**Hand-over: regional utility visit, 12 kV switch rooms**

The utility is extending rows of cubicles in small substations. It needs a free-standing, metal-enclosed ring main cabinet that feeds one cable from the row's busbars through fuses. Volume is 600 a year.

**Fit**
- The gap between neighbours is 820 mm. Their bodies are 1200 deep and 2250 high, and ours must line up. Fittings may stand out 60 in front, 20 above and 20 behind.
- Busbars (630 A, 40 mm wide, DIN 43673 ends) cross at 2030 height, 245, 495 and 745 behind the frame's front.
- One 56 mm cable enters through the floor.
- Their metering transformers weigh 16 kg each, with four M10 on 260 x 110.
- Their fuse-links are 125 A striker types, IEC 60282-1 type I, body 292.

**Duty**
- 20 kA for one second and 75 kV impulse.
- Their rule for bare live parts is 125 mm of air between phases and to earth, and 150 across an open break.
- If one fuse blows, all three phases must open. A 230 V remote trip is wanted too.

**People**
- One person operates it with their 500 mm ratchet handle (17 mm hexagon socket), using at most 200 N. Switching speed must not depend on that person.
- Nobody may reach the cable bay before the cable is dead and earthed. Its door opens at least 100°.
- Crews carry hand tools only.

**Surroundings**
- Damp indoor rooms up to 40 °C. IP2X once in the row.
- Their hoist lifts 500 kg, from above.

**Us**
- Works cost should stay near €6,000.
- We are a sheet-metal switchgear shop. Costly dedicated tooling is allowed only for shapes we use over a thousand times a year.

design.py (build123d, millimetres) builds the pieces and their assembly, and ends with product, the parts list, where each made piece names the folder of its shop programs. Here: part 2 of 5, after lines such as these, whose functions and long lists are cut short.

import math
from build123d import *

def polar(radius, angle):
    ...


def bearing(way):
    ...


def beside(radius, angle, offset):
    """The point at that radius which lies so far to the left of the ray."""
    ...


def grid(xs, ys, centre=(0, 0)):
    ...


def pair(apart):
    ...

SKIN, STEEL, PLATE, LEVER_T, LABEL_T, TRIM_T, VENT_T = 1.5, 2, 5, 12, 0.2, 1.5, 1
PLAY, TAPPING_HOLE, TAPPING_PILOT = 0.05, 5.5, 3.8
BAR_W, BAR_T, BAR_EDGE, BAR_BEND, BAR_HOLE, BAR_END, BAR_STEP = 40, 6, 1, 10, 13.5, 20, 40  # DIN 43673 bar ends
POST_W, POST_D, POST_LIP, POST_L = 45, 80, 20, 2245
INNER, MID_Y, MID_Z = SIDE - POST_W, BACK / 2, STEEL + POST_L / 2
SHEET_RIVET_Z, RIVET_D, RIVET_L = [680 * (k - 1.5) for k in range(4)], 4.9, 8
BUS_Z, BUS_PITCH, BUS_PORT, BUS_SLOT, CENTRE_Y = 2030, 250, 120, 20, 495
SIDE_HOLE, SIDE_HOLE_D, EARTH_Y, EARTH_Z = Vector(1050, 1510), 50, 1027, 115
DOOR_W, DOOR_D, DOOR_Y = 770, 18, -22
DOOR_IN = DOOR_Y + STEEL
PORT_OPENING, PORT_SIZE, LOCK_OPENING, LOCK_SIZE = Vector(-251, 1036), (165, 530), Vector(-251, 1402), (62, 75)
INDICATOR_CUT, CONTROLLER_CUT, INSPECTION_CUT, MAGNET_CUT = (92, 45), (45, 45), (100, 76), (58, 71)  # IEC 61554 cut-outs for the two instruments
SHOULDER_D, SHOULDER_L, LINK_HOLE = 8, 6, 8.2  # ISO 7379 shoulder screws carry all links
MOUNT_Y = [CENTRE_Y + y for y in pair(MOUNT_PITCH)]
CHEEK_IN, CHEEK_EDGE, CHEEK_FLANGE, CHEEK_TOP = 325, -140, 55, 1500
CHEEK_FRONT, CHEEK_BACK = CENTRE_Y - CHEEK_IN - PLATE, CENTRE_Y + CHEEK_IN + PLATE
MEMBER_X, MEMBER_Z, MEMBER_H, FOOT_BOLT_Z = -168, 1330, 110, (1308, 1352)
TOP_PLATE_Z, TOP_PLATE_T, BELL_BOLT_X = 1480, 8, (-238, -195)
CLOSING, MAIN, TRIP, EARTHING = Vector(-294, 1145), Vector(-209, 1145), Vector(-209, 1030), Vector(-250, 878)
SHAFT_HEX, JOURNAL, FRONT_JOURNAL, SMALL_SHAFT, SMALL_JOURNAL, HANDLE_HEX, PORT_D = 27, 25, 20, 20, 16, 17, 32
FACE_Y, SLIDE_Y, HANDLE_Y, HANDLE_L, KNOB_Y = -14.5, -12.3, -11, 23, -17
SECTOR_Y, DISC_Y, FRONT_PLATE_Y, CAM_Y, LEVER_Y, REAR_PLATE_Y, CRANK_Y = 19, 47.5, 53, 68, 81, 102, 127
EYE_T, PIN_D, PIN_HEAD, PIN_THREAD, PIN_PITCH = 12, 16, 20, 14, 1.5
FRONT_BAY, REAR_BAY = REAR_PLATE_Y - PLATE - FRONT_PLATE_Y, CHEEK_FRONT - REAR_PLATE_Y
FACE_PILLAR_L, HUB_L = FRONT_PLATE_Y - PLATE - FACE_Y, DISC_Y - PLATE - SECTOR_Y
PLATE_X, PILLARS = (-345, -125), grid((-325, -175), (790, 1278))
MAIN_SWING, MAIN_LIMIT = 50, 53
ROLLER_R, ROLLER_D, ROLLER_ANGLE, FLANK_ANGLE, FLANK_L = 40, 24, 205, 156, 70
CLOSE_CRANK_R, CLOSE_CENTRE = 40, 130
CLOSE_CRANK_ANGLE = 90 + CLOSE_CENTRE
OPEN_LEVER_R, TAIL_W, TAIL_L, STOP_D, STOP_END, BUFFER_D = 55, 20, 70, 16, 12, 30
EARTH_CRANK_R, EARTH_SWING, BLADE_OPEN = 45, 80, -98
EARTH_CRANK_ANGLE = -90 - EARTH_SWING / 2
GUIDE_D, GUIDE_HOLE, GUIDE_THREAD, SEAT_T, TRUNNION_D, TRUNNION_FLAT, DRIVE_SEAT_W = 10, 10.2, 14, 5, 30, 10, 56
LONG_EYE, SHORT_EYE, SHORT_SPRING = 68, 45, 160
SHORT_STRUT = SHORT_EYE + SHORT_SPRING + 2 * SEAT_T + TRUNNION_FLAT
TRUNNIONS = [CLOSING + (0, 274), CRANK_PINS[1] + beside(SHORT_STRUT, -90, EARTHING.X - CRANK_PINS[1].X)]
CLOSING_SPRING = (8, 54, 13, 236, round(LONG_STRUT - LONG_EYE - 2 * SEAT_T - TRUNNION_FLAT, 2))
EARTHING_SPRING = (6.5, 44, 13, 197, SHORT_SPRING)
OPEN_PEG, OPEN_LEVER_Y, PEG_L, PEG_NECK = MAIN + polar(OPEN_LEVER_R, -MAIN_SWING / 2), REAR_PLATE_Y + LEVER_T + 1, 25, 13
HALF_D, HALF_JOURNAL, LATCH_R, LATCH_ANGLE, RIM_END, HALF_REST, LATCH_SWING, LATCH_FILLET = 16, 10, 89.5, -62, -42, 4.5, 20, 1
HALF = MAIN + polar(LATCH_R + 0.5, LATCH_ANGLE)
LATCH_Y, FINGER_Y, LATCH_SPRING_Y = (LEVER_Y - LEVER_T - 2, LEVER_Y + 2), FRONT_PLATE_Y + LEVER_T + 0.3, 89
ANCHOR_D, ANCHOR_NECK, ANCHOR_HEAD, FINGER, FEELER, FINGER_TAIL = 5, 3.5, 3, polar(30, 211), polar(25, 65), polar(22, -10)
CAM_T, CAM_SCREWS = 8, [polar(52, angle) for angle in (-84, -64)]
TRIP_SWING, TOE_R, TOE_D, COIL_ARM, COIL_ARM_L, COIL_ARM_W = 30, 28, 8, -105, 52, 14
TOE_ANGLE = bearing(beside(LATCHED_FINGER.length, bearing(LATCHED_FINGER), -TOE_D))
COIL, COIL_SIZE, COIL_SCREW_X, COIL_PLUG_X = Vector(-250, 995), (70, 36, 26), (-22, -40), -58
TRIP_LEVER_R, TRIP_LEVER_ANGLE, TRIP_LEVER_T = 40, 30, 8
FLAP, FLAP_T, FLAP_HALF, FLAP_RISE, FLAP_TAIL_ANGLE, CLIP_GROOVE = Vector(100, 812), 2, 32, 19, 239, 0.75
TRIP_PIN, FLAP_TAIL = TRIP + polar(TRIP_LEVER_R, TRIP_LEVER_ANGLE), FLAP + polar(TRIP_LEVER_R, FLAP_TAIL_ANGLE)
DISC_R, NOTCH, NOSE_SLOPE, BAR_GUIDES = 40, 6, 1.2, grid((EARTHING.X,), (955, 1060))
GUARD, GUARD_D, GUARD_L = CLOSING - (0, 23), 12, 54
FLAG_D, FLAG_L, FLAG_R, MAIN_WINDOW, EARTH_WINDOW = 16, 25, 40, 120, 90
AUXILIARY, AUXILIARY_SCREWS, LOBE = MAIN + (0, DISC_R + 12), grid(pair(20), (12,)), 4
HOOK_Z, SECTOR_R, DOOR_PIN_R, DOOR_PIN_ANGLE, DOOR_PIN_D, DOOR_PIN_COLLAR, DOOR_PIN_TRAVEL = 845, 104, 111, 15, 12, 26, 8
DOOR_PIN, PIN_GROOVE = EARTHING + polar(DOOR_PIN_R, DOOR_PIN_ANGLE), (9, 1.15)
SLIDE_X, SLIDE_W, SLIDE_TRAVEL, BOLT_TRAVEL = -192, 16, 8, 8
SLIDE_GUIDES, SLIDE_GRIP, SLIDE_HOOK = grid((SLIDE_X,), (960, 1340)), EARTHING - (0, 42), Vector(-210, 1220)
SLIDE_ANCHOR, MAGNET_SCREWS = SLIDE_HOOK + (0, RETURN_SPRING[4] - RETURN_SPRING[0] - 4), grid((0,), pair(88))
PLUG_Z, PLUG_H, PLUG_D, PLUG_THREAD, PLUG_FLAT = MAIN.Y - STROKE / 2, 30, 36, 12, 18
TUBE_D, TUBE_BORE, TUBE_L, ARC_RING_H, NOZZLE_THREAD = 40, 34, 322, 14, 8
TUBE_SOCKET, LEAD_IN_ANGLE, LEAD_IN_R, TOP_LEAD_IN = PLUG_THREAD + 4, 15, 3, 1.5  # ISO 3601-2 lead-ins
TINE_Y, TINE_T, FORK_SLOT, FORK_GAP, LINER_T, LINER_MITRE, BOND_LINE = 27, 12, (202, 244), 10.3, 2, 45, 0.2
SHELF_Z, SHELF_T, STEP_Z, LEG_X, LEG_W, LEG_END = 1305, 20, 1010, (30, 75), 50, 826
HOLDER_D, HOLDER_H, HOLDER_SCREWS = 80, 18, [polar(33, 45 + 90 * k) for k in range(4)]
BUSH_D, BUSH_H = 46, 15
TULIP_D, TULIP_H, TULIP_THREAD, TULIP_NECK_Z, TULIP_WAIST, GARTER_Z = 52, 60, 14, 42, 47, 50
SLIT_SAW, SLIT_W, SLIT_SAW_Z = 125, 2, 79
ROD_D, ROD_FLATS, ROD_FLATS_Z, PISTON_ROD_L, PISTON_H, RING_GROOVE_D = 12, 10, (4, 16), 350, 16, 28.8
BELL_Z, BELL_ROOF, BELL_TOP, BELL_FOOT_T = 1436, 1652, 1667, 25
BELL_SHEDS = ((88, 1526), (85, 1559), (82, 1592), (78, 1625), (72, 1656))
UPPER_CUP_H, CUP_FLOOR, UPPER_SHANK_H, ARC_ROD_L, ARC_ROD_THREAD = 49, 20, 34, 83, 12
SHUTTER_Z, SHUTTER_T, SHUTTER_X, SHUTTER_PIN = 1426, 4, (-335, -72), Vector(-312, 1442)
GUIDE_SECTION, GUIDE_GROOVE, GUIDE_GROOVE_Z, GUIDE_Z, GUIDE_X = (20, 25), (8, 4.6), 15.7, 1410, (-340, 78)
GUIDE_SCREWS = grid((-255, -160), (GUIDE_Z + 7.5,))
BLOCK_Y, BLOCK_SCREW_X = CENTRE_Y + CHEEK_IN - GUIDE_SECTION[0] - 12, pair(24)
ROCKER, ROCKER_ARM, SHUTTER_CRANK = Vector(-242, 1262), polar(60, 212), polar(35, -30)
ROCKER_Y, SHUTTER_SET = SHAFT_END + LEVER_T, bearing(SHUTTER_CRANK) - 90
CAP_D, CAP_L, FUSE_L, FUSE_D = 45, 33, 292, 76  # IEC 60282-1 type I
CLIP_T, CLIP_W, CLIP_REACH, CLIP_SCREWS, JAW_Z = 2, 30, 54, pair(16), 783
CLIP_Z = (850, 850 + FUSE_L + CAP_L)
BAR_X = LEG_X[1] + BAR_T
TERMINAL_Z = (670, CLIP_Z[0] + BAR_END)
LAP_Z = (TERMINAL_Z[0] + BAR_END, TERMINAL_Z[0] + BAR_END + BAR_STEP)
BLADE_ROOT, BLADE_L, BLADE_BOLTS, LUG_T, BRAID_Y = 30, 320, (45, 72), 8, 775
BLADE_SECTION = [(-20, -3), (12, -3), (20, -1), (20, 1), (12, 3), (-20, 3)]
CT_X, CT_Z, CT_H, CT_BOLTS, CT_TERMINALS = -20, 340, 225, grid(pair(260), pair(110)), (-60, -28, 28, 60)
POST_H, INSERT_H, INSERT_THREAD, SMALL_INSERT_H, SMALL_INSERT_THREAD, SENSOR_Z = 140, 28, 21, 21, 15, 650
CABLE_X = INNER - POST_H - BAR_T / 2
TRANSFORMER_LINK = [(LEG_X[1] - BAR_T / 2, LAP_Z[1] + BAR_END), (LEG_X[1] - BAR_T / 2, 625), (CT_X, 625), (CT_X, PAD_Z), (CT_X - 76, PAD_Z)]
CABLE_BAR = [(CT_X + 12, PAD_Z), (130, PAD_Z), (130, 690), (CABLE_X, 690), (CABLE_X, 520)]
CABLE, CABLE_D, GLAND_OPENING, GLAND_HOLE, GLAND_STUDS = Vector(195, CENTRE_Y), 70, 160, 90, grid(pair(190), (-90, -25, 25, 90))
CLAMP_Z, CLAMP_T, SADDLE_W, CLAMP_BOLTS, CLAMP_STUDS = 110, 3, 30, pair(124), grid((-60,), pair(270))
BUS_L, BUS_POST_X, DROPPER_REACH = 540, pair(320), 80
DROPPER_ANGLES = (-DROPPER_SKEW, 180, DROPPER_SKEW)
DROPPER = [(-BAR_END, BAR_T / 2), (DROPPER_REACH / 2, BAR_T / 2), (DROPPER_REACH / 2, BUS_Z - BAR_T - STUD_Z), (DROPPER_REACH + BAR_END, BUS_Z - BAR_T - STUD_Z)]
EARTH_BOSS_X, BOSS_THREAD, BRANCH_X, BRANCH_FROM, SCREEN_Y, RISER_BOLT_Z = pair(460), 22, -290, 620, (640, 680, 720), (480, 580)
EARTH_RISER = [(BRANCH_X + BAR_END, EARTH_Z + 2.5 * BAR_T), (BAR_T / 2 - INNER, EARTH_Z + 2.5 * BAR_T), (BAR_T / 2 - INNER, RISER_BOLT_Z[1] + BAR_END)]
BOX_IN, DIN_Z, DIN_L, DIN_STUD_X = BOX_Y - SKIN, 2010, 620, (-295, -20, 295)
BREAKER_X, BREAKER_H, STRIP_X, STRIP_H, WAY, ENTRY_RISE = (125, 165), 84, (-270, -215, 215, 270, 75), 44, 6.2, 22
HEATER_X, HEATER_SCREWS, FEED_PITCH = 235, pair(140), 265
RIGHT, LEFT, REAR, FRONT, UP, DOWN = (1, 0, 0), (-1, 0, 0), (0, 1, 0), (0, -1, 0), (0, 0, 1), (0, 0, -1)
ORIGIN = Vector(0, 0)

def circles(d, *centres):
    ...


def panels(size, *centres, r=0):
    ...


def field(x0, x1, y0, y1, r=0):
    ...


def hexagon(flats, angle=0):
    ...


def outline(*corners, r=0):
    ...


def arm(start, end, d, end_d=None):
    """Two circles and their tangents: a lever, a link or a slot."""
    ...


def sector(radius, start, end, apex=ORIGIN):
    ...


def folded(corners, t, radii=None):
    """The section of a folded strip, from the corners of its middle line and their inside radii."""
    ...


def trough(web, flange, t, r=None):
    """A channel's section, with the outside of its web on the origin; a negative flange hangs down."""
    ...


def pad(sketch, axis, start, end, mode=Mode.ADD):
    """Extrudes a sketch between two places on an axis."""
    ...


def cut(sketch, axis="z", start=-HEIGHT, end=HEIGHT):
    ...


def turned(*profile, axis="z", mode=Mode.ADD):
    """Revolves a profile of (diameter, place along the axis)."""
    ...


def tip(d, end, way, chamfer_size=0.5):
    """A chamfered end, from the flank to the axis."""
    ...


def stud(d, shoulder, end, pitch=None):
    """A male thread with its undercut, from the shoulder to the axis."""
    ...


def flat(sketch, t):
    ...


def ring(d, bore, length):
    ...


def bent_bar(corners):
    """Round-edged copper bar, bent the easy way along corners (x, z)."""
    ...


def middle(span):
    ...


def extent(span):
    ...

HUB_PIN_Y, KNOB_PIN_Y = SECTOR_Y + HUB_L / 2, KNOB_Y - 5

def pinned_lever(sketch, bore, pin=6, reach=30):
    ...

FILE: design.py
# Each shaft but the trip shaft stands so that its spring pins lie square to its spring crank
CLOSING_SET, MAIN_SET, EARTHING_SET, TRIP_SET = CLOSE_CRANK_ANGLE - 90, 90 - MAIN_SWING / 2, EARTH_CRANK_ANGLE + 90, -45
FLANK, LATCH = FLANK_ANGLE - MAIN_SET, LATCH_ANGLE - MAIN_SWING - MAIN_SET


def make_main_lever():
    """The roller pushes its flank down, and the half shaft catches its latch face."""
    flank = Rot(Z=FLANK) * outline((0, ROLLER_D / 2), (FLANK_L, ROLLER_D / 2), (FLANK_L - 3, 22), (24, 35), (0, 16))
    latch = Rot(Z=LATCH) * sector(LATCH_R, bearing(beside(LATCH_R, 0, HALF_D / 2)), RIM_END - MAIN_SET - LATCH)
    latch -= Rot(Z=LATCH) * field(0, LATCH_R, 0, HALF_D / 2) + Rot(Z=-MAIN_SET) * circles(6.6, *CAM_SCREWS)
    hub = 48
    sketch = circles(hub) + flank + latch
    return pinned_lever(fillet([corner for corner in sketch.vertices() if 2 * Vector(corner).length < hub + 1], 2), JOURNAL, reach=LATCH_R)


def make_crank_pin():
    d, head = PIN_D - PLAY, EYE_T + 1
    with BuildPart() as piece:
        turned(*stud(PIN_THREAD, 0, 0.5 - LEVER_T, PIN_PITCH)[::-1], (d, 0), (d, head), (PIN_HEAD, head), (PIN_HEAD, head + 4), (0, head + 4))
        cut(panels((10, PIN_HEAD), *grid(pair(HANDLE_HEX + 10), (0,))), "z", head + 1, head + 4)
    return piece.part


def make_spring_peg():
    """Its groove takes the opening spring's hook."""
    end = PEG_L + 10
    with BuildPart() as piece:
        turned(*stud(PIN_THREAD, 0, 0.5 - LEVER_T, PIN_PITCH)[::-1], (PIN_D, 0), (PIN_D, end), (0, end))
        cut(circles(PIN_HEAD) - circles(PEG_NECK), "z", PEG_L - 4, PEG_L + 4)
        cut(panels((10, PIN_HEAD), *grid(pair(PEG_NECK + 10), (0,))), "z", end - 4, end)
    return piece.part


def make_roller():
    return ring(ROLLER_D, PIN_D, EYE_T)


def eye(length):
    with BuildPart() as piece:
        pad(circles(28) + field(-9, 9, 0, length) - circles(PIN_D), "y", *pair(EYE_T))
        cut(circles(8), "z", length - GUIDE_THREAD - 2, length)
    return piece.part


def make_long_eye():
    return eye(LONG_EYE)


def make_short_eye():
    return eye(SHORT_EYE)


# A pin through the rod's end keeps the spring caged while the strut is fitted
LONG_ROD = (TRUNNIONS[0] - CLOSING).length + CLOSE_CRANK_R - LONG_EYE + TRUNNION_D / 2 + 3
SHORT_ROD = SHORT_STRUT - SHORT_EYE + TRUNNION_D / 2 + 6


def guide_rod(to_pin):
    with BuildPart() as piece:
        turned(*stud(8, 0, -GUIDE_THREAD)[::-1], (GUIDE_D, 0), *tip(GUIDE_D, to_pin + 8, 1, 1.5))
        cut(circles(4, (0, to_pin)), "y")
    return piece.part


def make_long_rod():
    return guide_rod(LONG_ROD)


def make_short_rod():
    return guide_rod(SHORT_ROD)


def spring_seat(wire, outside, *_):
    spigot = outside - 2 * wire - 1
    with BuildPart() as piece:
        turned((GUIDE_HOLE, 0), (outside, 0), (outside, SEAT_T), (spigot, SEAT_T), (spigot, 23), (spigot - 4, 25), (GUIDE_HOLE, 25))
    return piece.part


def make_large_seat():
    return spring_seat(*CLOSING_SPRING)


def make_small_seat():
    return spring_seat(*EARTHING_SPRING)


def make_spring(wire, outside, coils, free, fitted):
    return ring(outside, outside - 2 * wire, fitted)


def make_tension_spring(wire, outside, coils, free, fitted):
    mean = outside - wire
    with BuildPart() as piece:
        pad(circles(outside) - circles(mean - wire), "z", 0.7 * mean, fitted - 0.7 * mean)
        for z in (mean / 2, fitted - mean / 2):
            pad((circles(outside - wire / 4, (0, z)) & field(-outside, outside, 0, fitted)) - circles(mean - wire, (0, z)), "y", *pair(wire))
    return piece.part


def make_drive_trunnion():
    d, body, end = SMALL_JOURNAL - PLAY, REAR_BAY / 2 - 0.3, REAR_BAY / 2 + PLATE - 0.3
    with BuildPart() as piece:
        turned(*tip(d, -end, -1)[::-1], (d, -body), (TRUNNION_D, -body), (TRUNNION_D, body), (d, body), *tip(d, end, 1), axis="y")
        cut(panels((TRUNNION_D, DRIVE_SEAT_W)), "z", -TRUNNION_D, -TRUNNION_FLAT)
        cut(circles(GUIDE_HOLE))
    return piece.part


HALF_BODY, HALF_SET, FINGER_PIN_Y = (FINGER_Y, REAR_PLATE_Y - PLATE - 0.3), LATCH_ANGLE + 90 + HALF_REST, FINGER_Y - LEVER_T / 2


def make_half_shaft():
    d, (start, end) = HALF_JOURNAL - PLAY, HALF_BODY
    with BuildPart() as piece:
        turned(*tip(d, FRONT_PLATE_Y - PLATE, -1)[::-1], (d, start), (HALF_D, start), (HALF_D, end), (d, end), *tip(d, REAR_PLATE_Y, 1), axis="y")
        cut(field(*LATCH_Y, 0, HALF_D, r=LATCH_FILLET), "x")
        cut(circles(3, (0, FINGER_PIN_Y)))
    return piece.part


def make_latch_lever():
    """The toe pushes its finger, its feeler rides on the hold-off cam, and a spring pulls its tail."""
    sketch = circles(20) + arm(ORIGIN, FINGER, TOE_D) + arm(ORIGIN, FEELER, TOE_D) + arm(ORIGIN, FINGER_TAIL, 11) - circles(ANCHOR_D, FINGER_TAIL)
    return pinned_lever(Rot(Z=-HALF_SET - 90) * sketch, HALF_JOURNAL, pin=3)


def make_hold_off_cam():
    """Keeps the half shaft's edge off the main lever's rim until the latch face has passed."""
    feeler = HALF + FEELER - MAIN
    sketch = sector(feeler.length - TOE_D / 2, bearing(feeler) - MAIN_SWING + 1.5, bearing(feeler) + 4)
    return flat(sketch - circles(80) - circles(6, *CAM_SCREWS), CAM_T)


def make_coil_lever():
    """The coil pushes its arm, and its toe turns the latch lever."""
    hook, toe = polar(COIL_ARM_L, COIL_ARM), polar(TOE_R, TOE_ANGLE)
    sketch = circles(28) + arm(ORIGIN, hook, COIL_ARM_W) + arm(ORIGIN, toe, TOE_D) - circles(ANCHOR_D, hook)
    return pinned_lever(Rot(Z=-TRIP_SET) * sketch, SMALL_JOURNAL, pin=4)


def make_trip_knob():
    with BuildPart() as piece:
        turned((0, 0), (30, 0), *tip(30, 26, 1, 2))
        cut(circles(SMALL_JOURNAL), "z", 0, 11)
        cut(panels((12, 40), *grid(pair(20), (0,))), "z", 15, 26)
        cut(circles(4, (0, KNOB_Y - KNOB_PIN_Y)), "x")
    return piece.part


def make_trip_lever():
    return flat(arm(ORIGIN, (TRIP_LEVER_R, 0), 36, 18) - circles(SMALL_SHAFT + 0.2) - circles(6, (TRIP_LEVER_R, 0)), TRIP_LEVER_T)


def link(length):
    return flat(arm(ORIGIN, (length, 0), 20) - circles(LINK_HOLE, ORIGIN, (length, 0)), PLATE)


def make_trip_link():
    return link((FLAP_TAIL - TRIP_PIN).length)


def make_striker_flap():
    tail = FLAP_TAIL - FLAP
    with BuildPart() as piece:
        pad(Pos(0, FLAP_RISE) * trough(2 * FLAP_HALF, -70, FLAP_T), "x", -40, 52)
        pad(outline((-12, FLAP_RISE), (52, FLAP_RISE), (52, 4), (12, -8), (-12, -8)) + arm(ORIGIN, tail, 20, 16), "y", -FLAP_HALF, FLAP_HALF, Mode.INTERSECT)
        cut(circles(6.2, ORIGIN, tail), "y")
    return piece.part


def make_flap_bracket():
    pivot = FLAP - (BAR_X, JAW_Z)
    with BuildPart() as piece:
        pad(Rot(Z=-90) * trough(2 * (FLAP_HALF - FLAP_T) - 1, pivot.X + 8, FLAP_T), "z", -16, pivot.Y + 7)
        for side in (-1, 1):
            cut(field(side * BAR_W / 2, side * FLAP_HALF, -16, pivot.Y - 14), "x")
        cut(circles(6.6, *grid((0,), CLIP_SCREWS)), "x")
        cut(circles(6.2, pivot), "y")
    return piece.part


def make_flap_pin():
    with BuildPart() as piece:
        pad(circles(6), "z", *pair(2 * FLAP_HALF + 7))
        for side in (-1, 1):
            cut(circles(8) - circles(5), "z", side * (FLAP_HALF + 0.3), side * (FLAP_HALF + 0.3 + CLIP_GROOVE))
    return piece.part


# ---------------------------------------------------------------- Interlocks and operating plate

def notched_disc(angle):
    root = DISC_R - NOTCH - 1
    return circles(2 * DISC_R) - Rot(Z=angle) * outline((root, 0), (root + 10, -10 * NOSE_SLOPE), (root + 10, 10 * NOSE_SLOPE))


def make_main_disc():
    """Its notch faces the interlock bar only with the switch open; its lobe works the auxiliary switch"""
    crest = 96 - MAIN_SWING
    lobe = sector(DISC_R + LOBE, crest - 22, crest) + outline(ORIGIN, polar(DISC_R + LOBE, crest), polar(DISC_R - 0.5, crest + 20))
    return flat(notched_disc(-90) + lobe - circles(FRONT_JOURNAL + 0.2), PLATE)


def make_earthing_disc():
    return flat(notched_disc(90) - circles(FRONT_JOURNAL + 0.2), PLATE)


def make_disc_hub():
    with BuildPart() as piece:
        add(ring(32, FRONT_JOURNAL + 0.1, HUB_L))
        cut(circles(6, (0, HUB_L / 2)), "x")
    return piece.part


MAIN_FLAGS = [polar(FLAG_R, MAIN_WINDOW - turn) for turn in (0, MAIN_SWING)]
EARTH_FLAGS = [polar(FLAG_R, EARTH_WINDOW - turn) for turn in (0, EARTH_SWING)]


def make_flag_plate():
    return flat(arm(ORIGIN, MAIN_FLAGS[0], 44, 20) + arm(ORIGIN, MAIN_FLAGS[1], 44, 20) - circles(FRONT_JOURNAL + 0.2) - circles(6, *MAIN_FLAGS), PLATE)


def make_door_sector():
    """Holds the door's hook; once earthed, its notch takes the door pin's collar"""
    notch = circles(DOOR_PIN_COLLAR + 1.5, polar(DOOR_PIN_R, DOOR_PIN_ANGLE - EARTH_SWING))
    return flat(sector(SECTOR_R, -92, 24) + arm(ORIGIN, EARTH_FLAGS[0], 44, 20) - notch - circles(FRONT_JOURNAL + 0.2) - circles(6, *EARTH_FLAGS), PLATE)


def peg(d, length):
    """Pressed into a reamed hole, up to its shoulder."""
    spigot = 6.04
    with BuildPart() as piece:
        turned(*tip(spigot, -PLATE, -1)[::-1], (spigot, 0), (d, 0), (d, length), (0, length))
    return piece.part


def make_flag():
    return peg(FLAG_D, FLAG_L)


def make_port_guard():
    return peg(GUARD_D, GUARD_L)  # rises into the closing port when the cable is earthed


def make_interlock_bar():
    """Too long to be clear of both discs, so only one of the two shafts can leave its open position"""
    foot, head, half = EARTHING + (0, DISC_R - NOTCH - 0.9), MAIN - (0, DISC_R - 0.2), 12
    rise, low, high = half / NOSE_SLOPE, 1072, 1090
    sketch = outline(foot, foot + (half, rise), (foot.X + half, low), (head.X + half, low), head + (half, -rise), head, (head.X - (head.Y - high) * NOSE_SLOPE, high),
                     (GUARD.X + 9, high), GUARD + (9, 6), GUARD + (-9, 6), (GUARD.X - 9, low), (foot.X - half, low), foot + (-half, rise), r=2)
    with BuildPart() as piece:
        pad(sketch - circles(6, GUARD), "z", 0, PLATE)
        for guide in BAR_GUIDES:
            cut(arm(guide, guide - (0, NOTCH + 0.5), LINK_HOLE))
    return piece.part


def make_door_pin():
    collar, groove = SECTOR_Y + 1, FRONT_PLATE_Y + DOOR_PIN_TRAVEL
    with BuildPart() as piece:
        turned(*tip(DOOR_PIN_D, DOOR_IN, -1, 2)[::-1], *tip(DOOR_PIN_D, REAR_PLATE_Y + DOOR_PIN_TRAVEL + 2, 1), axis="y")
        pad(circles(DOOR_PIN_COLLAR), "y", collar, collar + DOOR_PIN_TRAVEL)
        cut(circles(DOOR_PIN_COLLAR) - circles(PIN_GROOVE[0]), "y", groove, groove + PIN_GROOVE[1])
    return piece.part


def make_face_pillar():
    with BuildPart() as piece:
        pad(hexagon(12), "z", 0, FACE_PILLAR_L)
        turned((0, 0), *stud(6, 0, -8))
        cut(circles(5), "z", FACE_PILLAR_L - 12, FACE_PILLAR_L)
    return piece.part


def make_operating_plate():
    with BuildPart() as piece:
        pad(Pos(PORT_OPENING.X, 0) * trough(PORT_SIZE[0] + 13, -12, SKIN), "y", 760, 1460)
        cut(circles(PORT_D, CLOSING, EARTHING) + circles(SMALL_JOURNAL + 2, TRIP) + panels(MAGNET_CUT, LOCK_OPENING))
        cut(circles(FLAG_D - 4, MAIN + MAIN_FLAGS[0], EARTHING + EARTH_FLAGS[0]) + arm(SLIDE_GRIP, SLIDE_GRIP - (0, SLIDE_TRAVEL), 9))
        cut(circles(4.2, *SLIDE_GUIDES) + circles(4, SLIDE_ANCHOR) + circles(5.5, *PILLARS) + circles(4.5, *(LOCK_OPENING + place for place in MAGNET_SCREWS)))
    return piece.part


def make_port_slide():
    """Its tongue bars the earthing port until the magnetic lock's bolt is drawn"""
    left, right = SLIDE_X - SLIDE_W / 2, SLIDE_X + SLIDE_W / 2
    x, z, top = EARTHING.X, EARTHING.Y, LOCK_OPENING.Y + 22
    with BuildPart() as piece:
        pad(outline((x - 14, z - 11), (x - 14, z - 56), (right, z - 56), (right, top), (left, top), (left, z - 34), (x + 14, z - 34), (x + 14, z - 11), r=2), "z", 0, STEEL)
        pad(arm(SLIDE_HOOK, (SLIDE_X, SLIDE_HOOK.Y), 14), "z", 0, STEEL)
        cut(panels((12, 10.4), (left, LOCK_OPENING.Y)) + circles(4, SLIDE_HOOK) + circles(4.2, SLIDE_GRIP))
        for guide in SLIDE_GUIDES:
            cut(arm(guide + (0, 0.2), guide + (0, SLIDE_TRAVEL - 0.2), 4.6))
    return piece.part


# ---------------------------------------------------------------- Poles

def insert(flats, length, d, thread):
    with BuildPart() as piece:
        pad(hexagon(flats), "z", 0, length)
        cut(circles(2 * flats) - circles(flats - 2), "z", length - 9, length - 3)
        cut(circles(d), "z", 0, thread)
    return piece.part


def make_post_insert():
    return insert(19, INSERT_H, 10, INSERT_THREAD)


def make_clip_insert():
    return insert(12, SMALL_INSERT_H, 6, SMALL_INSERT_THREAD)


def leave_room(piece, places):
    """For inserts, and the pins that hold them in the mould."""
    with BuildPart(mode=Mode.PRIVATE) as filled:
        add(piece)
        pad(circles(10), "z", 0, piece.bounding_box().max.Z)
    add([place * filled.part for place in places], mode=Mode.SUBTRACT)


FOOT_INSERTS = [Plane((MEMBER_X, 0, z), REAR, RIGHT).location for z in FOOT_BOLT_Z]
CLIP_INSERTS = [Plane((LEG_X[1], 0, z + step), REAR, LEFT).location for z in CLIP_Z for step in CLIP_SCREWS]
POST_INSERTS = [Location(), Location((0, 0, POST_H), (180, 0, 0))]


def make_pole_bracket():
    under, (inside, face) = SHELF_Z - SHELF_T, LEG_X
    with BuildPart() as piece:
        pad(field(-32, 32, under, MEMBER_Z + 45, r=8), "x", MEMBER_X, MEMBER_X + 36)
        pad(outline((MEMBER_X + 30, under), (-44, under), (-44, SHELF_Z + 25), (MEMBER_X + 30, MEMBER_Z + 40)), "y", -15, 15)
        for x, top in ((-116, 1380), (-92, 1370), (-68, 1358)):  # sheds
            pad(field(-44, 44, under - 16, top, r=12), "x", x - 3, x + 3)
        pad(field(MEMBER_X + 30, 0, *pair(LEG_W)) + field(-56, 60, -54, 54, r=14), "z", under, SHELF_Z)
        pad(field(-56, 60, -54, 54, r=14) - arm(ORIGIN, (face, 0), HOLDER_D + 4), "z", SHELF_Z, SHELF_Z + 25)
        pad(field(inside, face, LEG_END, SHELF_Z, r=9) + field(-20, face - 9, STEP_Z - SHELF_T, STEP_Z, r=4), "y", *pair(LEG_W))
        cut(circles(TUBE_D + 2) + circles(6.6, *HOLDER_SCREWS), "z", under, SHELF_Z)
        cut(circles(BUSH_D + 0.1), "z", SHELF_Z - BUSH_H, SHELF_Z)
        cut(circles(10.2), "z", STEP_Z - SHELF_T, STEP_Z)
        leave_room(make_post_insert(), FOOT_INSERTS)
        leave_room(make_clip_insert(), CLIP_INSERTS)
    return piece.part


def make_bell():
    with BuildPart() as piece:
        turned((0, BELL_Z), (146, BELL_Z), (100, BELL_TOP), (0, BELL_TOP))
        for radius, z in BELL_SHEDS:
            revolve(Plane.XZ * outline((40, z), (radius, z), (radius, z + 5), (40, z + 11), r=2), Axis.Z)
        foot = TOP_PLATE_Z + TOP_PLATE_T
        pad(field(BELL_BOLT_X[0] - 22, 0, -35, 35, r=10), "z", foot, foot + BELL_FOOT_T)
        pad(outline((-170, foot), (0, foot), (0, BELL_Z + 8), (-70, BELL_Z + 8)), "y", -8, 8)
        turned((0, BELL_Z), (128, BELL_Z), (84, BELL_ROOF), (0, BELL_ROOF), mode=Mode.SUBTRACT)
        cut(circles(24.5) + circles(11, *grid(BELL_BOLT_X, (0,))))
    return piece.part


LINERS = [Location((middle(FORK_SLOT), side * (TINE_Y + TINE_T / 2), 0), (turn, 0, 0)) * Pos(0, 0, FORK_GAP / 2) for side in (-1, 1) for turn in (0, 180)]


def make_slot_liner():
    half, keyed = extent(FORK_SLOT) / 2, LINER_T * math.tan(math.radians(LINER_MITRE))
    with BuildPart() as piece:
        pad(outline((-half, 0), (half, 0), (half + keyed, LINER_T), (-half - keyed, LINER_T)), "y", *pair(TINE_T))
    return piece.part


def make_crank_arm():
    """The hexagon drives it; epoxy adhesive fills the play, and cures in a jig that holds the three arms in line at the poles' pitch."""
    outer = TINE_Y + TINE_T
    with BuildPart() as piece:
        pad(circles(58), "y", *pair(56))
        pad(field(0, 160, -15, 15) + field(150, FORK_SLOT[1] + 9, -outer, outer, r=4) - field(174, 300, -TINE_Y, TINE_Y, r=8), "z", *pair(32))
        for x in (70, 97, 124):  # sheds
            pad(panels((56, 58), r=10), "x", x - 3, x + 3)
        cut(hexagon(SHAFT_HEX + 2 * BOND_LINE) + field(*FORK_SLOT, *pair(FORK_GAP)), "y")
        add([place * make_slot_liner() for place in LINERS], mode=Mode.SUBTRACT)
    return piece.part


def make_drive_pin():
    """Headless, to leave 125 of air to the next pole; a tommy bar turns it between plug and tine."""
    with BuildPart() as piece:
        turned(*stud(8, 0, -10)[::-1], (10, 0), *tip(10, TINE_Y + TINE_T - PLUG_FLAT + 2, 1, 1.5))
        cut(circles(3, (0, (TINE_Y - PLUG_FLAT) / 2)), "y")
    return piece.part


def make_tube_plug():
    half = PLUG_H / 2
    with BuildPart() as piece:
        turned((0, -half), (TUBE_D, -half), (TUBE_D, half), *stud(PLUG_D, half, half + PLUG_THREAD, 1))
        cut(circles(ROD_D + 0.1) + circles(6, *grid(pair(23), (0,))))  # the vents let the room under the piston breathe
        cut(panels((TUBE_D, 10), *grid((0,), pair(2 * PLUG_FLAT + 10))), "z", -half, half - 5)
        cut(circles(8), "y")
    return piece.part


def make_contact_tube():
    """Both ends of the bore are coned: the piston ring goes in behind the plug's thread, the arcing ring at the top."""
    slope = 2 * math.tan(math.radians(LEAD_IN_ANGLE))
    throat, mouth = TUBE_SOCKET + (PLUG_D - TUBE_BORE) / slope, TUBE_BORE + TOP_LEAD_IN * slope
    with BuildPart() as piece:
        turned((PLUG_D, 0), (TUBE_D, 0), (TUBE_D, TUBE_L), (mouth, TUBE_L), (TUBE_BORE, TUBE_L - TOP_LEAD_IN), (TUBE_BORE, throat), (PLUG_D, TUBE_SOCKET))
        fillet(piece.edges().filter_by(GeomType.CIRCLE).group_by(SortBy.RADIUS)[0].sort_by(Axis.Z)[0], LEAD_IN_R)
    return piece.part


def make_arcing_ring():
    floor = ARC_RING_H - NOZZLE_THREAD
    with BuildPart() as piece:
        turned((16, -4), (TUBE_BORE - 0.1, -4), (TUBE_BORE - 0.1, 0), (TUBE_D, 0), (TUBE_D, 2), (32, ARC_RING_H), (16, ARC_RING_H), (16, floor), (10.2, floor), (10.2, 0))
    return piece.part


def make_nozzle():
    with BuildPart() as piece:
        turned(*stud(16, 0, 2 - NOZZLE_THREAD, 1)[::-1], (24, 0), (24, 13), (20, 20), (0, 20))
        turned((0, -NOZZLE_THREAD), (11, -NOZZLE_THREAD), (11, 6), (16, 20), (0, 20), mode=Mode.SUBTRACT)
    return piece.part


def make_piston():
    with BuildPart() as piece:
        add(ring(TUBE_BORE - 0.3, 10, PISTON_H))
        cut(circles(TUBE_BORE) - circles(RING_GROOVE_D), "z", PISTON_H / 2 - 2, PISTON_H / 2 + 2)
    return piece.part


def make_piston_rod():
    with BuildPart() as piece:
        turned(*stud(10, 0, -SHELF_T - 14)[::-1], (ROD_D, 0), (ROD_D, PISTON_ROD_L), *stud(10, PISTON_ROD_L, PISTON_ROD_L + PISTON_H))
        cut(panels((4, ROD_D), *grid(pair(ROD_FLATS + 4), (0,))), "z", *ROD_FLATS_Z)
    return piece.part


def make_guide_bush():
    return ring(BUSH_D, TUBE_D + 0.2, BUSH_H)


def make_lower_holder():
    with BuildPart() as piece:
        add(ring(HOLDER_D, TUBE_D + 3, HOLDER_H))
        cut(circles(TULIP_D), "z", HOLDER_H - TULIP_THREAD, HOLDER_H)
        cut(circles(6, *HOLDER_SCREWS))
    return piece.part


def make_tulip():
    """Eight fingers, which a garter spring presses on the tube."""
    bore, lip = TUBE_D + 3, TUBE_D + 0.08  # silver and garter spring take up the lip's play
    with BuildPart() as piece:
        turned((bore, 0), (TULIP_D - 2, 0), (TULIP_D, 1), (TULIP_D, TULIP_H - 2), (TULIP_D - 4, TULIP_H), (bore + 1, TULIP_H), (lip, GARTER_Z + 5), (lip, GARTER_Z), (bore, GARTER_Z - 4))
        cut(circles(60) - circles(TULIP_WAIST), "z", TULIP_THREAD, TULIP_NECK_Z)
        cut(circles(60) - circles(TULIP_D - 4), "z", GARTER_Z - 2, GARTER_Z + 2)
        with Locations(*(Pos(0, 0, SLIT_SAW_Z) * Rot(Z=45 * k) * Rot(X=90) for k in range(4))):
            Cylinder(SLIT_SAW / 2, SLIT_W, mode=Mode.SUBTRACT)
    return piece.part


def make_upper_holder():
    floor = TULIP_THREAD - UPPER_CUP_H
    with BuildPart() as piece:
        turned((0, -CUP_FLOOR), (42, -CUP_FLOOR), (42, floor), (TULIP_D, floor), (TULIP_D, -UPPER_CUP_H), (60, -UPPER_CUP_H), (64, 2 - UPPER_CUP_H), (64, -3), (58, 0),
               (24, 0), (24, UPPER_SHANK_H - 1), (22, UPPER_SHANK_H), *stud(12, UPPER_SHANK_H, UPPER_SHANK_H + 28))
        cut(circles(8), "z", -CUP_FLOOR, ARC_ROD_THREAD + 1 - CUP_FLOOR)
    return piece.part


def make_arcing_rod():
    with BuildPart() as piece:
        turned((0, -ARC_ROD_L), (10, -ARC_ROD_L), (10, 0), *stud(8, 0, ARC_ROD_THREAD - 1))
        fillet(piece.edges().filter_by(GeomType.CIRCLE).sort_by(Axis.Z)[0], 4)
    return piece.part


# ---------------------------------------------------------------- Shutter

def make_shutter():
    half = CHEEK_IN - GUIDE_SECTION[0] + GUIDE_GROOVE[0] - 0.4
    return flat(field(*SHUTTER_X, -half, half, r=4) - circles(4.5, *grid(BLOCK_SCREW_X, (BLOCK_Y - CENTRE_Y,), (SHUTTER_PIN.X, 0))), SHUTTER_T)


def make_front_shutter_guide():
    (width, height), (depth, gap) = GUIDE_SECTION, GUIDE_GROOVE
    with BuildPart() as piece:
        pad(field(0, width, 0, height) - field(width - depth, width, GUIDE_GROOVE_Z, GUIDE_GROOVE_Z + gap), "x", *GUIDE_X)
        cut(circles(6, *(place - (0, GUIDE_Z) for place in GUIDE_SCREWS)), "y")
    return piece.part


def make_rear_shutter_guide():
    with BuildPart() as piece:
        add(make_front_shutter_guide())
        mirror(about=Plane.XZ, mode=Mode.REPLACE)
    return piece.part


def make_shutter_block():
    with BuildPart() as piece:
        pad(panels((40, 20)), "z", SHUTTER_Z + SHUTTER_T - SHUTTER_PIN.Y, 8)
        cut(circles(8), "y")
        cut(circles(4, *grid(BLOCK_SCREW_X, (0,))))
    return piece.part


def make_shutter_pin():
    length = ROCKER_Y + 2 - BLOCK_Y - 10
    with BuildPart() as piece:
        turned(*stud(8, 0, -16)[::-1], (10, 0), (10, length), (0, length))
        cut(circles(4, (0, length - 16)), "y")
    return piece.part


def make_rocker_post():
    height = ROCKER_Y - PLATE - 0.5 - CHEEK_BACK
    with BuildPart() as piece:
        turned(*tip(STOP_END, -PLATE, -1)[::-1], (STOP_END, 0), (25, 0), (25, height), (0, height))
        cut(circles(6), "z", height - 12, height)
    return piece.part


def make_shutter_rocker():
    reach = SHUTTER_PIN - ROCKER
    slot = [reach.normalized() * length for length in (reach.Y - 2, reach.length + 3)]
    sketch = arm(ORIGIN, slot[1], 36, 24) + arm(ORIGIN, ROCKER_ARM, 36, 20)
    return flat(sketch - arm(*slot, 10.3) - circles(LINK_HOLE) - circles(6, ROCKER_ARM), PLATE)


def make_shutter_crank():
    """Its spring pin goes in from the side away from the link."""
    return pinned_lever(arm(ORIGIN, (0, SHUTTER_CRANK.length), 42, 20) - circles(6, (0, SHUTTER_CRANK.length)), JOURNAL)


def make_shutter_link():
    return link((ROCKER + ROCKER_ARM - EARTHING - SHUTTER_CRANK).length)


# ---------------------------------------------------------------- Clips, blades and bars

def spring_contact(half, radii):
    """A symmetric clip, from one leg's corners; its back is x = 0."""
    with BuildPart() as piece:
        pad(folded([(x, -y) for x, y in reversed(half)] + half, CLIP_T, radii[::-1] + radii), "z", *pair(CLIP_W))
        cut(circles(6.6, *grid((0,), CLIP_SCREWS)), "x", 0, CLIP_T)
    return piece.part


def make_fuse_clip():
    wrap, leg = 28, 14
    crown = Vector(CLIP_REACH, (CAP_D + CLIP_T) / 2 / math.cos(math.radians(wrap)))
    waist, lip = crown - polar((crown.Y - leg) / math.sin(math.radians(wrap)), wrap), crown + polar(18, -wrap)
    corners = [Vector(CLIP_T / 2, leg), waist, crown, lip, lip + polar(11, 30)]
    return spring_contact([(corner.X, corner.Y) for corner in corners], [4, 4, CAP_D / 2, 4])


def make_earthing_jaw():
    grip = (BAR_T + CLIP_T) / 2
    return spring_contact([(CLIP_T / 2, 14), (20, 14), (33, grip), (45, grip), (53, grip + 4)], [4] * 4)


def make_earthing_blade():
    with BuildPart() as piece:
        pad(outline(*BLADE_SECTION), "x", BLADE_ROOT, BLADE_L)
        cut(circles(9, *grid(BLADE_BOLTS, (0,))))
    return piece.part


def make_blade_lug():
    sketch = arm(ORIGIN, (BLADE_BOLTS[1], 0), 50, 30) - hexagon(SHAFT_HEX + 0.3, 30 + EARTHING_SET - BLADE_OPEN)
    return flat(sketch - circles(9, *grid(BLADE_BOLTS, (0,))), LUG_T)


def make_pole_bar():
    x = LEG_X[1] + BAR_T / 2
    with BuildPart() as piece:
        pad(folded([(0, BAR_T / 2), (x, BAR_T / 2), (x, CLIP_Z[1] - BAR_END - SHELF_Z)], BAR_T, [8]), "y", *pair(BAR_W))
        pad(circles(HOLDER_D + 2), "z", 0, BAR_T)
        cut(circles(TUBE_D + 2) + circles(6.6, *HOLDER_SCREWS))
        cut(circles(6.6, *grid((0,), CLIP_SCREWS, (0, CLIP_Z[1] - SHELF_Z))), "x")
    return piece.part


def straight_bar(start, end, holes):
    """Along X, lying on z = 0; holes gives the places of each size."""
    with BuildPart() as piece:
        pad(panels((BAR_W, BAR_T), (0, BAR_T / 2), r=BAR_EDGE), "x", start, end)
        for d, places in holes.items():
            cut(circles(d, *grid(places, (0,))))
    return piece.part


def end_holes(length):
    return [side * (length / 2 - BAR_END - step) for side in (-1, 1) for step in (0, BAR_STEP)]


def make_lower_terminal():
    return straight_bar(*TERMINAL_Z, {BAR_HOLE: LAP_Z, 6.6: [z + step for z in (JAW_Z, CLIP_Z[0]) for step in CLIP_SCREWS]})


def make_busbar():
    """Ends clear of the side sheets; sleeved links join it to the next panel on site."""
    return straight_bar(*pair(BUS_L), {BAR_HOLE: end_holes(BUS_L) + [polar(DROPPER_REACH, angle).X for angle in DROPPER_ANGLES[:2]], 11: BUS_POST_X})


def make_earth_bar():
    return straight_bar(*pair(DOOR_W), {BAR_HOLE: [*end_holes(DOOR_W), 0], 11: [BRANCH_X, *EARTH_BOSS_X]})


def make_earth_branch():
    return straight_bar(BRANCH_FROM, EARTH_Y + BAR_END, {11: [MOUNT_Y[1], EARTH_Y], 9: SCREEN_Y})


def make_earth_riser():
    with BuildPart() as piece:
        add(bent_bar(EARTH_RISER))
        cut(circles(11, (BRANCH_X, 0)))
        cut(circles(11, *grid((0,), RISER_BOLT_Z)), "x")
    return piece.part


def make_dropper():
    with BuildPart() as piece:
        add(bent_bar(DROPPER))
        cut(circles(BAR_HOLE, ORIGIN, (DROPPER_REACH, 0)))
    return piece.part

def make_transformer_link():
    with BuildPart() as piece:
        add(bent_bar(TRANSFORMER_LINK))
        cut(circles(BAR_HOLE, *grid(CT_TERMINALS[:2], (0,), (CT_X, 0))))
        cut(circles(BAR_HOLE, *grid((0,), LAP_Z)), "x")
    return piece.part


def make_cable_bar():
    with BuildPart() as piece:
        add(bent_bar(CABLE_BAR))
        cut(circles(BAR_HOLE, *grid(CT_TERMINALS[2:], (0,), (CT_X, 0))))
        cut(circles(BAR_HOLE, *grid((0,), (BAR_END, BAR_END + BAR_STEP), (0, CABLE_BAR[-1][1]))) + circles(11, (0, SENSOR_Z)), "x", CABLE_X - BAR_T, CABLE_X + BAR_T)
    return piece.part


def ribbed_post():
    with BuildPart() as piece:
        pad(circles(52), "z", 0, POST_H)
        for k in range(5):
            z = POST_H / 2 + 24 * (k - 2)
            revolve(Plane.XZ * outline((20, z - 6), (38, z - 2.5), (38, z + 2.5), (20, z + 6), r=2), Axis.Z)
    return piece.part


def make_post_insulator():
    with BuildPart() as piece:
        add(ribbed_post())
        leave_room(make_post_insert(), POST_INSERTS)
    return piece.part


# ---------------------------------------------------------------- Bought parts

HEXAGONS = {4: (7, 2.8, 3.2), 6: (10, 4, 5.2), 8: (13, 5.3, 6.8), 10: (16, 6.4, 8.4), 12: (18, 7.5, 10.8), 24: (36, 15, 12)}  # flats, head, nut


def make_standard(name):
    """A fastener, from its standard and size."""
    kind, size = name.split()
    d, length = (float(value) for value in (size.lstrip("M") + "x0").split("x")[:2])
    with BuildPart() as piece:
        if kind in ("ISO4032", "ISO4035", "ISO7040"):
            pad(hexagon(HEXAGONS[d][0]) - circles(d), "z", 0, HEXAGONS[d][2] + 1.8 * (kind == "ISO7040"))
        elif kind == "ISO7089":
            add(ring(*{3: (7, 3.2, 0.5), 6: (12, 6.4, 1.6), 10: (20, 10.5, 2), 12: (24, 13, 2.5)}[d]))
        elif kind == "DIN6799":
            outside, t = {5: (11, 0.7), 9: (18.5, 1.1)}[d]
            pad(circles(outside) - circles(d) - field(0, outside, *pair(0.82 * d)), "z", 0, t)
        elif kind == "CLINCH":
            turned((d, -0.9), (8.7, -0.9), (8.7, 0), (11, 0), (11, 4), (d, 4))
        elif kind == "STANDOFF":
            add(ring(4.2, d, length))
        elif kind == "STUD":
            pad(circles(d), "z", 0, length)
        else:
            pad(circles(d), "z", -length, 0)
            if kind == "ISO4017":
                pad(hexagon(HEXAGONS[d][0]), "z", 0, HEXAGONS[d][1])
            else:
                head, height, crown = {"ISO4762": (1.66, 1, 0.95), "ISO7380": (1.75, 0.55, 0.4)}.get(kind, (1.9, 0.8, 0.65))
                turned((0, 0), (head * d, 0), (head * d, height * d / 2), (crown * head * d, height * d), (0, height * d))
    return piece.part


def make_shoulder_screw():
    with BuildPart() as piece:
        turned(*tip(6, -9.5, -1)[::-1], (6, 0), (SHOULDER_D, 0), (SHOULDER_D, SHOULDER_L), (13, SHOULDER_L), *tip(13, SHOULDER_L + 5.5, 1))
        cut(hexagon(4), "z", SHOULDER_L + 2, SHOULDER_L + 6)
    return piece.part


def make_blind_rivet():
    """Fills its hole; the bulge of its tail is left out."""
    with BuildPart() as piece:
        turned((0, -RIVET_L), (RIVET_D, -RIVET_L), (RIVET_D, 0), (9.5, 0), (9.5, 1.1), (0, 1.1))
    return piece.part


def make_spring_pin(d, length):
    with BuildPart() as piece:
        pad(circles(d) - circles(0.6 * d), "z", *pair(length))
    return piece.part


def make_anchor_pin(length):
    """A grooved pin whose neck, on the origin, takes a spring's hook."""
    with BuildPart() as piece:
        turned(*tip(ANCHOR_D, ANCHOR_HEAD - length, -1)[::-1], *tip(ANCHOR_D, ANCHOR_HEAD, 1))
        cut(circles(8) - circles(ANCHOR_NECK), "z", *pair(1.2))
    return piece.part


def make_torus(bore, cord):
    with BuildPart() as piece:
        Torus((bore + cord) / 2, cord / 2)
    return piece.part


def make_grommet(hole, t, bore=0):
    """In a sheet from z = 0 to t."""
    with BuildPart() as piece:
        turned((bore, -2), (hole + 3, -2), (hole + 5, 0), (hole, 0), (hole, t), (hole + 7, t), (hole + 5, t + 2), (bore, t + 2))
    return piece.part


def make_cable_grommet():
    """A stepped cone that is cut to the cable on site."""
    with BuildPart() as piece:
        add(make_grommet(GLAND_HOLE, STEEL, 74))
        turned((74, 0), (82, 0), (80, 18), (70, 20), (68, 34), (58, 36), (56, 50), (0, 50), (0, 48), (48, 48))
    return piece.part


def make_cable_packing():
    with BuildPart() as piece:
        pad(field(-CABLE_D / 2, CABLE_D / 2 - 4, *pair(CABLE_D), r=CLAMP_T), "z", *pair(SADDLE_W))
        for side in (-1, 1):
            pad(field(-CABLE_D / 2, CABLE_D / 2, *pair(CABLE_D + 8), r=CLAMP_T), "z", side * SADDLE_W / 2, side * (SADDLE_W / 2 + 4))
        cut(circles(56))
    return piece.part


def make_gasket(span):
    size = (2 * INNER + 33, extent(span) - 16)
    return flat(panels(size, (0, middle(span))) - panels((size[0] - 24, size[1] - 24), (0, middle(span))), -DOOR_IN)


def make_fuse():
    """The middle of the striker's cap is the origin."""
    low, high = CAP_L / 2, CAP_L / 2 + FUSE_L
    with BuildPart() as piece:
        turned(*tip(CAP_D, -low, -1, 1)[::-1], (CAP_D, low), (FUSE_D - 6, low), (FUSE_D, low + 3), (FUSE_D, low + 22), (FUSE_D - 3, low + 24),
               (FUSE_D - 3, high - 24), (FUSE_D, high - 22), (FUSE_D, high - 3), (FUSE_D - 6, high), (CAP_D, high), *tip(CAP_D, high + CAP_L, 1, 1))
        cut(circles(12) - circles(10), "z", -low, 2 - low)
    return piece.part


def entries(count, pitch, centre=ORIGIN):
    """A row of screw terminals' wire entries."""
    return circles(3.6, *grid([pitch * (k - (count - 1) / 2) for k in range(count)], (0,), centre))


def make_current_transformer():
    with BuildPart() as piece:
        pad(panels((290, 140), r=6), "z", 0, 22)
        pad(outline((-125, 0), (125, 0), (125, 170), (95, CT_H - 5), (-95, CT_H - 5), (-125, 170), r=10), "y", *pair(130))
        for z in (110, 135, 160):
            pad(panels((270, 150), r=14), "z", z - 3, z + 3)
        pad(panels((64, BAR_W), *grid(pair(88), (0,))), "z", CT_H - 5, CT_H)
        pad(field(-145, -125, -30, 30), "z", 22, 62)
        cut(entries(2, 14, (0, 42)), "x", -145, -135)
        cut(circles(10, *CT_BOLTS), "z", 0, 20)
        cut(circles(12, *grid(CT_TERMINALS, (0,))), "z", CT_H - 24, CT_H)
    return piece.part


def make_sensor():
    with BuildPart() as piece:
        add(ribbed_post())
        pad(field(-10, 10, 0, 34), "z", 1, 13)
        cut(entries(2, 8, (0, 7)), "y", 26, 34)
        for z in (0, POST_H - 20):
            cut(circles(10), "z", z, z + 20)
    return piece.part


def make_heater():
    with BuildPart() as piece:
        pad(panels((156, 46), r=3) - circles(TAPPING_HOLE, *grid(HEATER_SCREWS, (0,))), "z", 0, 3)
        pad(panels((120, 46)), "z", 3, 20)
        pad(panels((120, 2), *grid((0,), range(-22, 23, 11))), "z", 20, 45)
        cut(entries(3, 7, (30, 11)), "y", -23, -14)
    return piece.part


def make_lock_case():
    with BuildPart() as piece:
        turned((14, 4 + DOOR_Y - POST_LIP), (22, 4 + DOOR_Y - POST_LIP), (22, 0), (31, 0), (31, 2), (26, 5), (18, 5), (18, -6), (14, -6))
    return piece.part


def make_lock_barrel():
    seat = DOOR_Y - POST_LIP
    with BuildPart() as piece:
        turned((0, seat), (13.8, seat), (13.8, -6), (17.6, -6), (17.6, 3), (0, 3))
        pad(panels((8, 8)), "z", seat - PLATE, seat)
        cut(panels((2, 9)), "z", -3, 3)
        cut(circles(5), "z", seat - PLATE, seat + 8)
    return piece.part


def make_device_nut():
    return flat(hexagon(27) - circles(22), 5)


DEVICE_DEPTH = 50


def device_case():
    with BuildPart() as piece:
        turned((0, -DEVICE_DEPTH), (20, -DEVICE_DEPTH), (20, -14), (22, -14), (22, 0), (31, 0), (30, 10), (24, 10), (24, 1), (0, 1))
        cut(entries(2, 10), "z", -DEVICE_DEPTH, 9 - DEVICE_DEPTH)
    return piece.part


def make_pilot_lamp():
    with BuildPart() as piece:
        add(device_case())
        turned((0, 1), (28, 1), (28, 13), (20, 17), (0, 18))
    return piece.part


def make_button_cap():
    with BuildPart() as piece:
        turned((0, 5), (23.8, 5), *tip(23.8, 15, 1, 1.5))
    return piece.part


def make_selector_knob():
    with BuildPart() as piece:
        pad(circles(23.8), "z", 1, 12)
        pad(arm(polar(9, 45), polar(10, 225), 5, 8), "z", 12, 26)
    return piece.part


def instrument(bezel, opening, face):
    """A flush case whose two springy barbs snap behind its cut-out; face is what is sunk in its bezel."""
    width, height = (side - 0.4 for side in opening)
    with BuildPart() as piece:
        pad(panels(bezel, r=3), "z", 0, 5)
        cut(face, "z", 4, 5)
        pad(panels((width, height)), "z", -DEVICE_DEPTH, 0)
        pad(outline((-height / 2 - 0.7, -STEEL), (height / 2 + 0.7, -STEEL), (height / 2, -8), (-height / 2, -8)), "x", *pair(16))
    return piece.part


def make_indicator():
    with BuildPart() as piece:
        add(instrument((116, 62), INDICATOR_CUT, panels((104, 50), r=2) - circles(9, *grid((-25, 0, 25), (6,))) - panels((12, 6), (0, -17))))
        cut(entries(7, 10), "z", -DEVICE_DEPTH, 9 - DEVICE_DEPTH)
    return piece.part


def make_controller():
    with BuildPart() as piece:
        add(instrument((48, 48), CONTROLLER_CUT, panels((36, 13), (0, 10)) + circles(6, *grid((-12, 0, 12), (-11,)))))
        cut(entries(3, 10), "z", -DEVICE_DEPTH, 9 - DEVICE_DEPTH)
    return piece.part


def make_inspection_lamp():
    with BuildPart() as piece:
        add(instrument((132, 104), INSPECTION_CUT, panels((42, 30), (-4, -3), r=2) + circles(8, (-38, -8))))
        pad(panels((15, 24), (37, -24), r=4), "z", 5, 9)
        cut(entries(2, 8, (30, 0)), "z", -DEVICE_DEPTH, 9 - DEVICE_DEPTH)
    return piece.part


def make_magnetic_lock():
    with BuildPart() as piece:
        pad(panels([side - 0.6 for side in MAGNET_CUT], r=3), "z", -40, 3.5)
        pad(arm(*MAGNET_SCREWS, 16) - circles(4, *MAGNET_SCREWS), "z", -9, -SKIN)
        cut(circles(8, (-12, 22), (-12, -22)), "z", 2.5, 3.5)
        cut(field(-14, 30, *pair(10.2)), "z", -7.1, -SKIN)
        cut(field(4 - BOLT_TRAVEL, 14, *pair(10.2)), "z", -7, 5)
        cut(entries(2, 8), "z", -40, -31)
    return piece.part


def make_lock_bolt():
    with BuildPart() as piece:
        pad(field(-5, SLIDE_X - LOCK_OPENING.X - 2.5, *pair(10)), "z", -7, -SKIN - 0.1)
        pad(field(4, 14, *pair(10)), "z", -7, 14)
    return piece.part


def make_trip_coil():
    length, height, depth = COIL_SIZE
    with BuildPart() as piece:
        pad(field(-length, 0, *pair(height), r=2), "z", -depth, 0)
        pad(panels((16, 20), (COIL_PLUG_X, 0), r=2), "z", 0, 20)
        cut(entries(2, 7, (COIL_PLUG_X, 14)), "y", 1, 10)
        cut(circles(10.2, (0, -depth / 2)), "x", -42, 0)
        cut(circles(4, *grid(COIL_SCREW_X, (0,))), "z", -6.5, 0)
    return piece.part


def make_trip_plunger():
    slant = math.radians(COIL_ARM + 90)
    ball = (TRIP - COIL).X + (TRIP - COIL).Y * math.tan(slant) - (COIL_ARM_W + 10) / 2 / math.cos(slant)
    with BuildPart() as piece:
        pad(circles(10), "z", -40, ball + 5)
        fillet(piece.edges().sort_by(Axis.Z)[-1], 4.95)
    return piece.part


def make_auxiliary_switch():
    with BuildPart() as piece:
        pad(field(-15, 15, 0, 48, r=2) - circles(4.5, *AUXILIARY_SCREWS), "z", 0, 20)
        cut(field(-4.1, 4.1, 0, 20), "z", 0.9, 8.1)
        cut(entries(2, 8, (0, 12)), "y", 39, 48)
    return piece.part


def make_auxiliary_plunger():
    with BuildPart() as piece:
        pad(arm((0, (MAIN - AUXILIARY).Y + DISC_R + 4), (0, 10), 8), "z", 1, 8)
    return piece.part


def make_din_rail():
    half = [(13, -7), (13, -0.5), (17.5, -0.5)]
    with BuildPart() as piece:
        pad(folded([(-y, z) for y, z in reversed(half)] + half, 1, [0.5] * 4), "x", *pair(DIN_L))
        cut(circles(4.5, *grid(DIN_STUD_X, (0,))))
    return piece.part


def rail_device(ways, pitch, height, nose):
    """On a DIN foot, with a wire entry at the top and the bottom of each way."""
    with BuildPart() as piece:
        pad(field(*pair(height), -5, 44, r=2) + field(*nose) - field(*pair(35.3), -1.3, 0) - field(*pair(31), -5, 0), "x", *pair(ways * pitch))
        for side in (-1, 1):
            cut(entries(ways, pitch, (0, ENTRY_RISE)), "y", side * height / 2, side * (height / 2 - 10))
            cut(entries(ways, pitch, (0, side * (height / 2 - 7))), "z", 36, 44)
    return piece.part


def make_breaker():
    with BuildPart() as piece:
        add(rail_device(2, 18, BREAKER_H, (*pair(45), 0, 62)))
        pad(panels((32, 7), (0, 6), r=2), "z", 62, 70)
    return piece.part
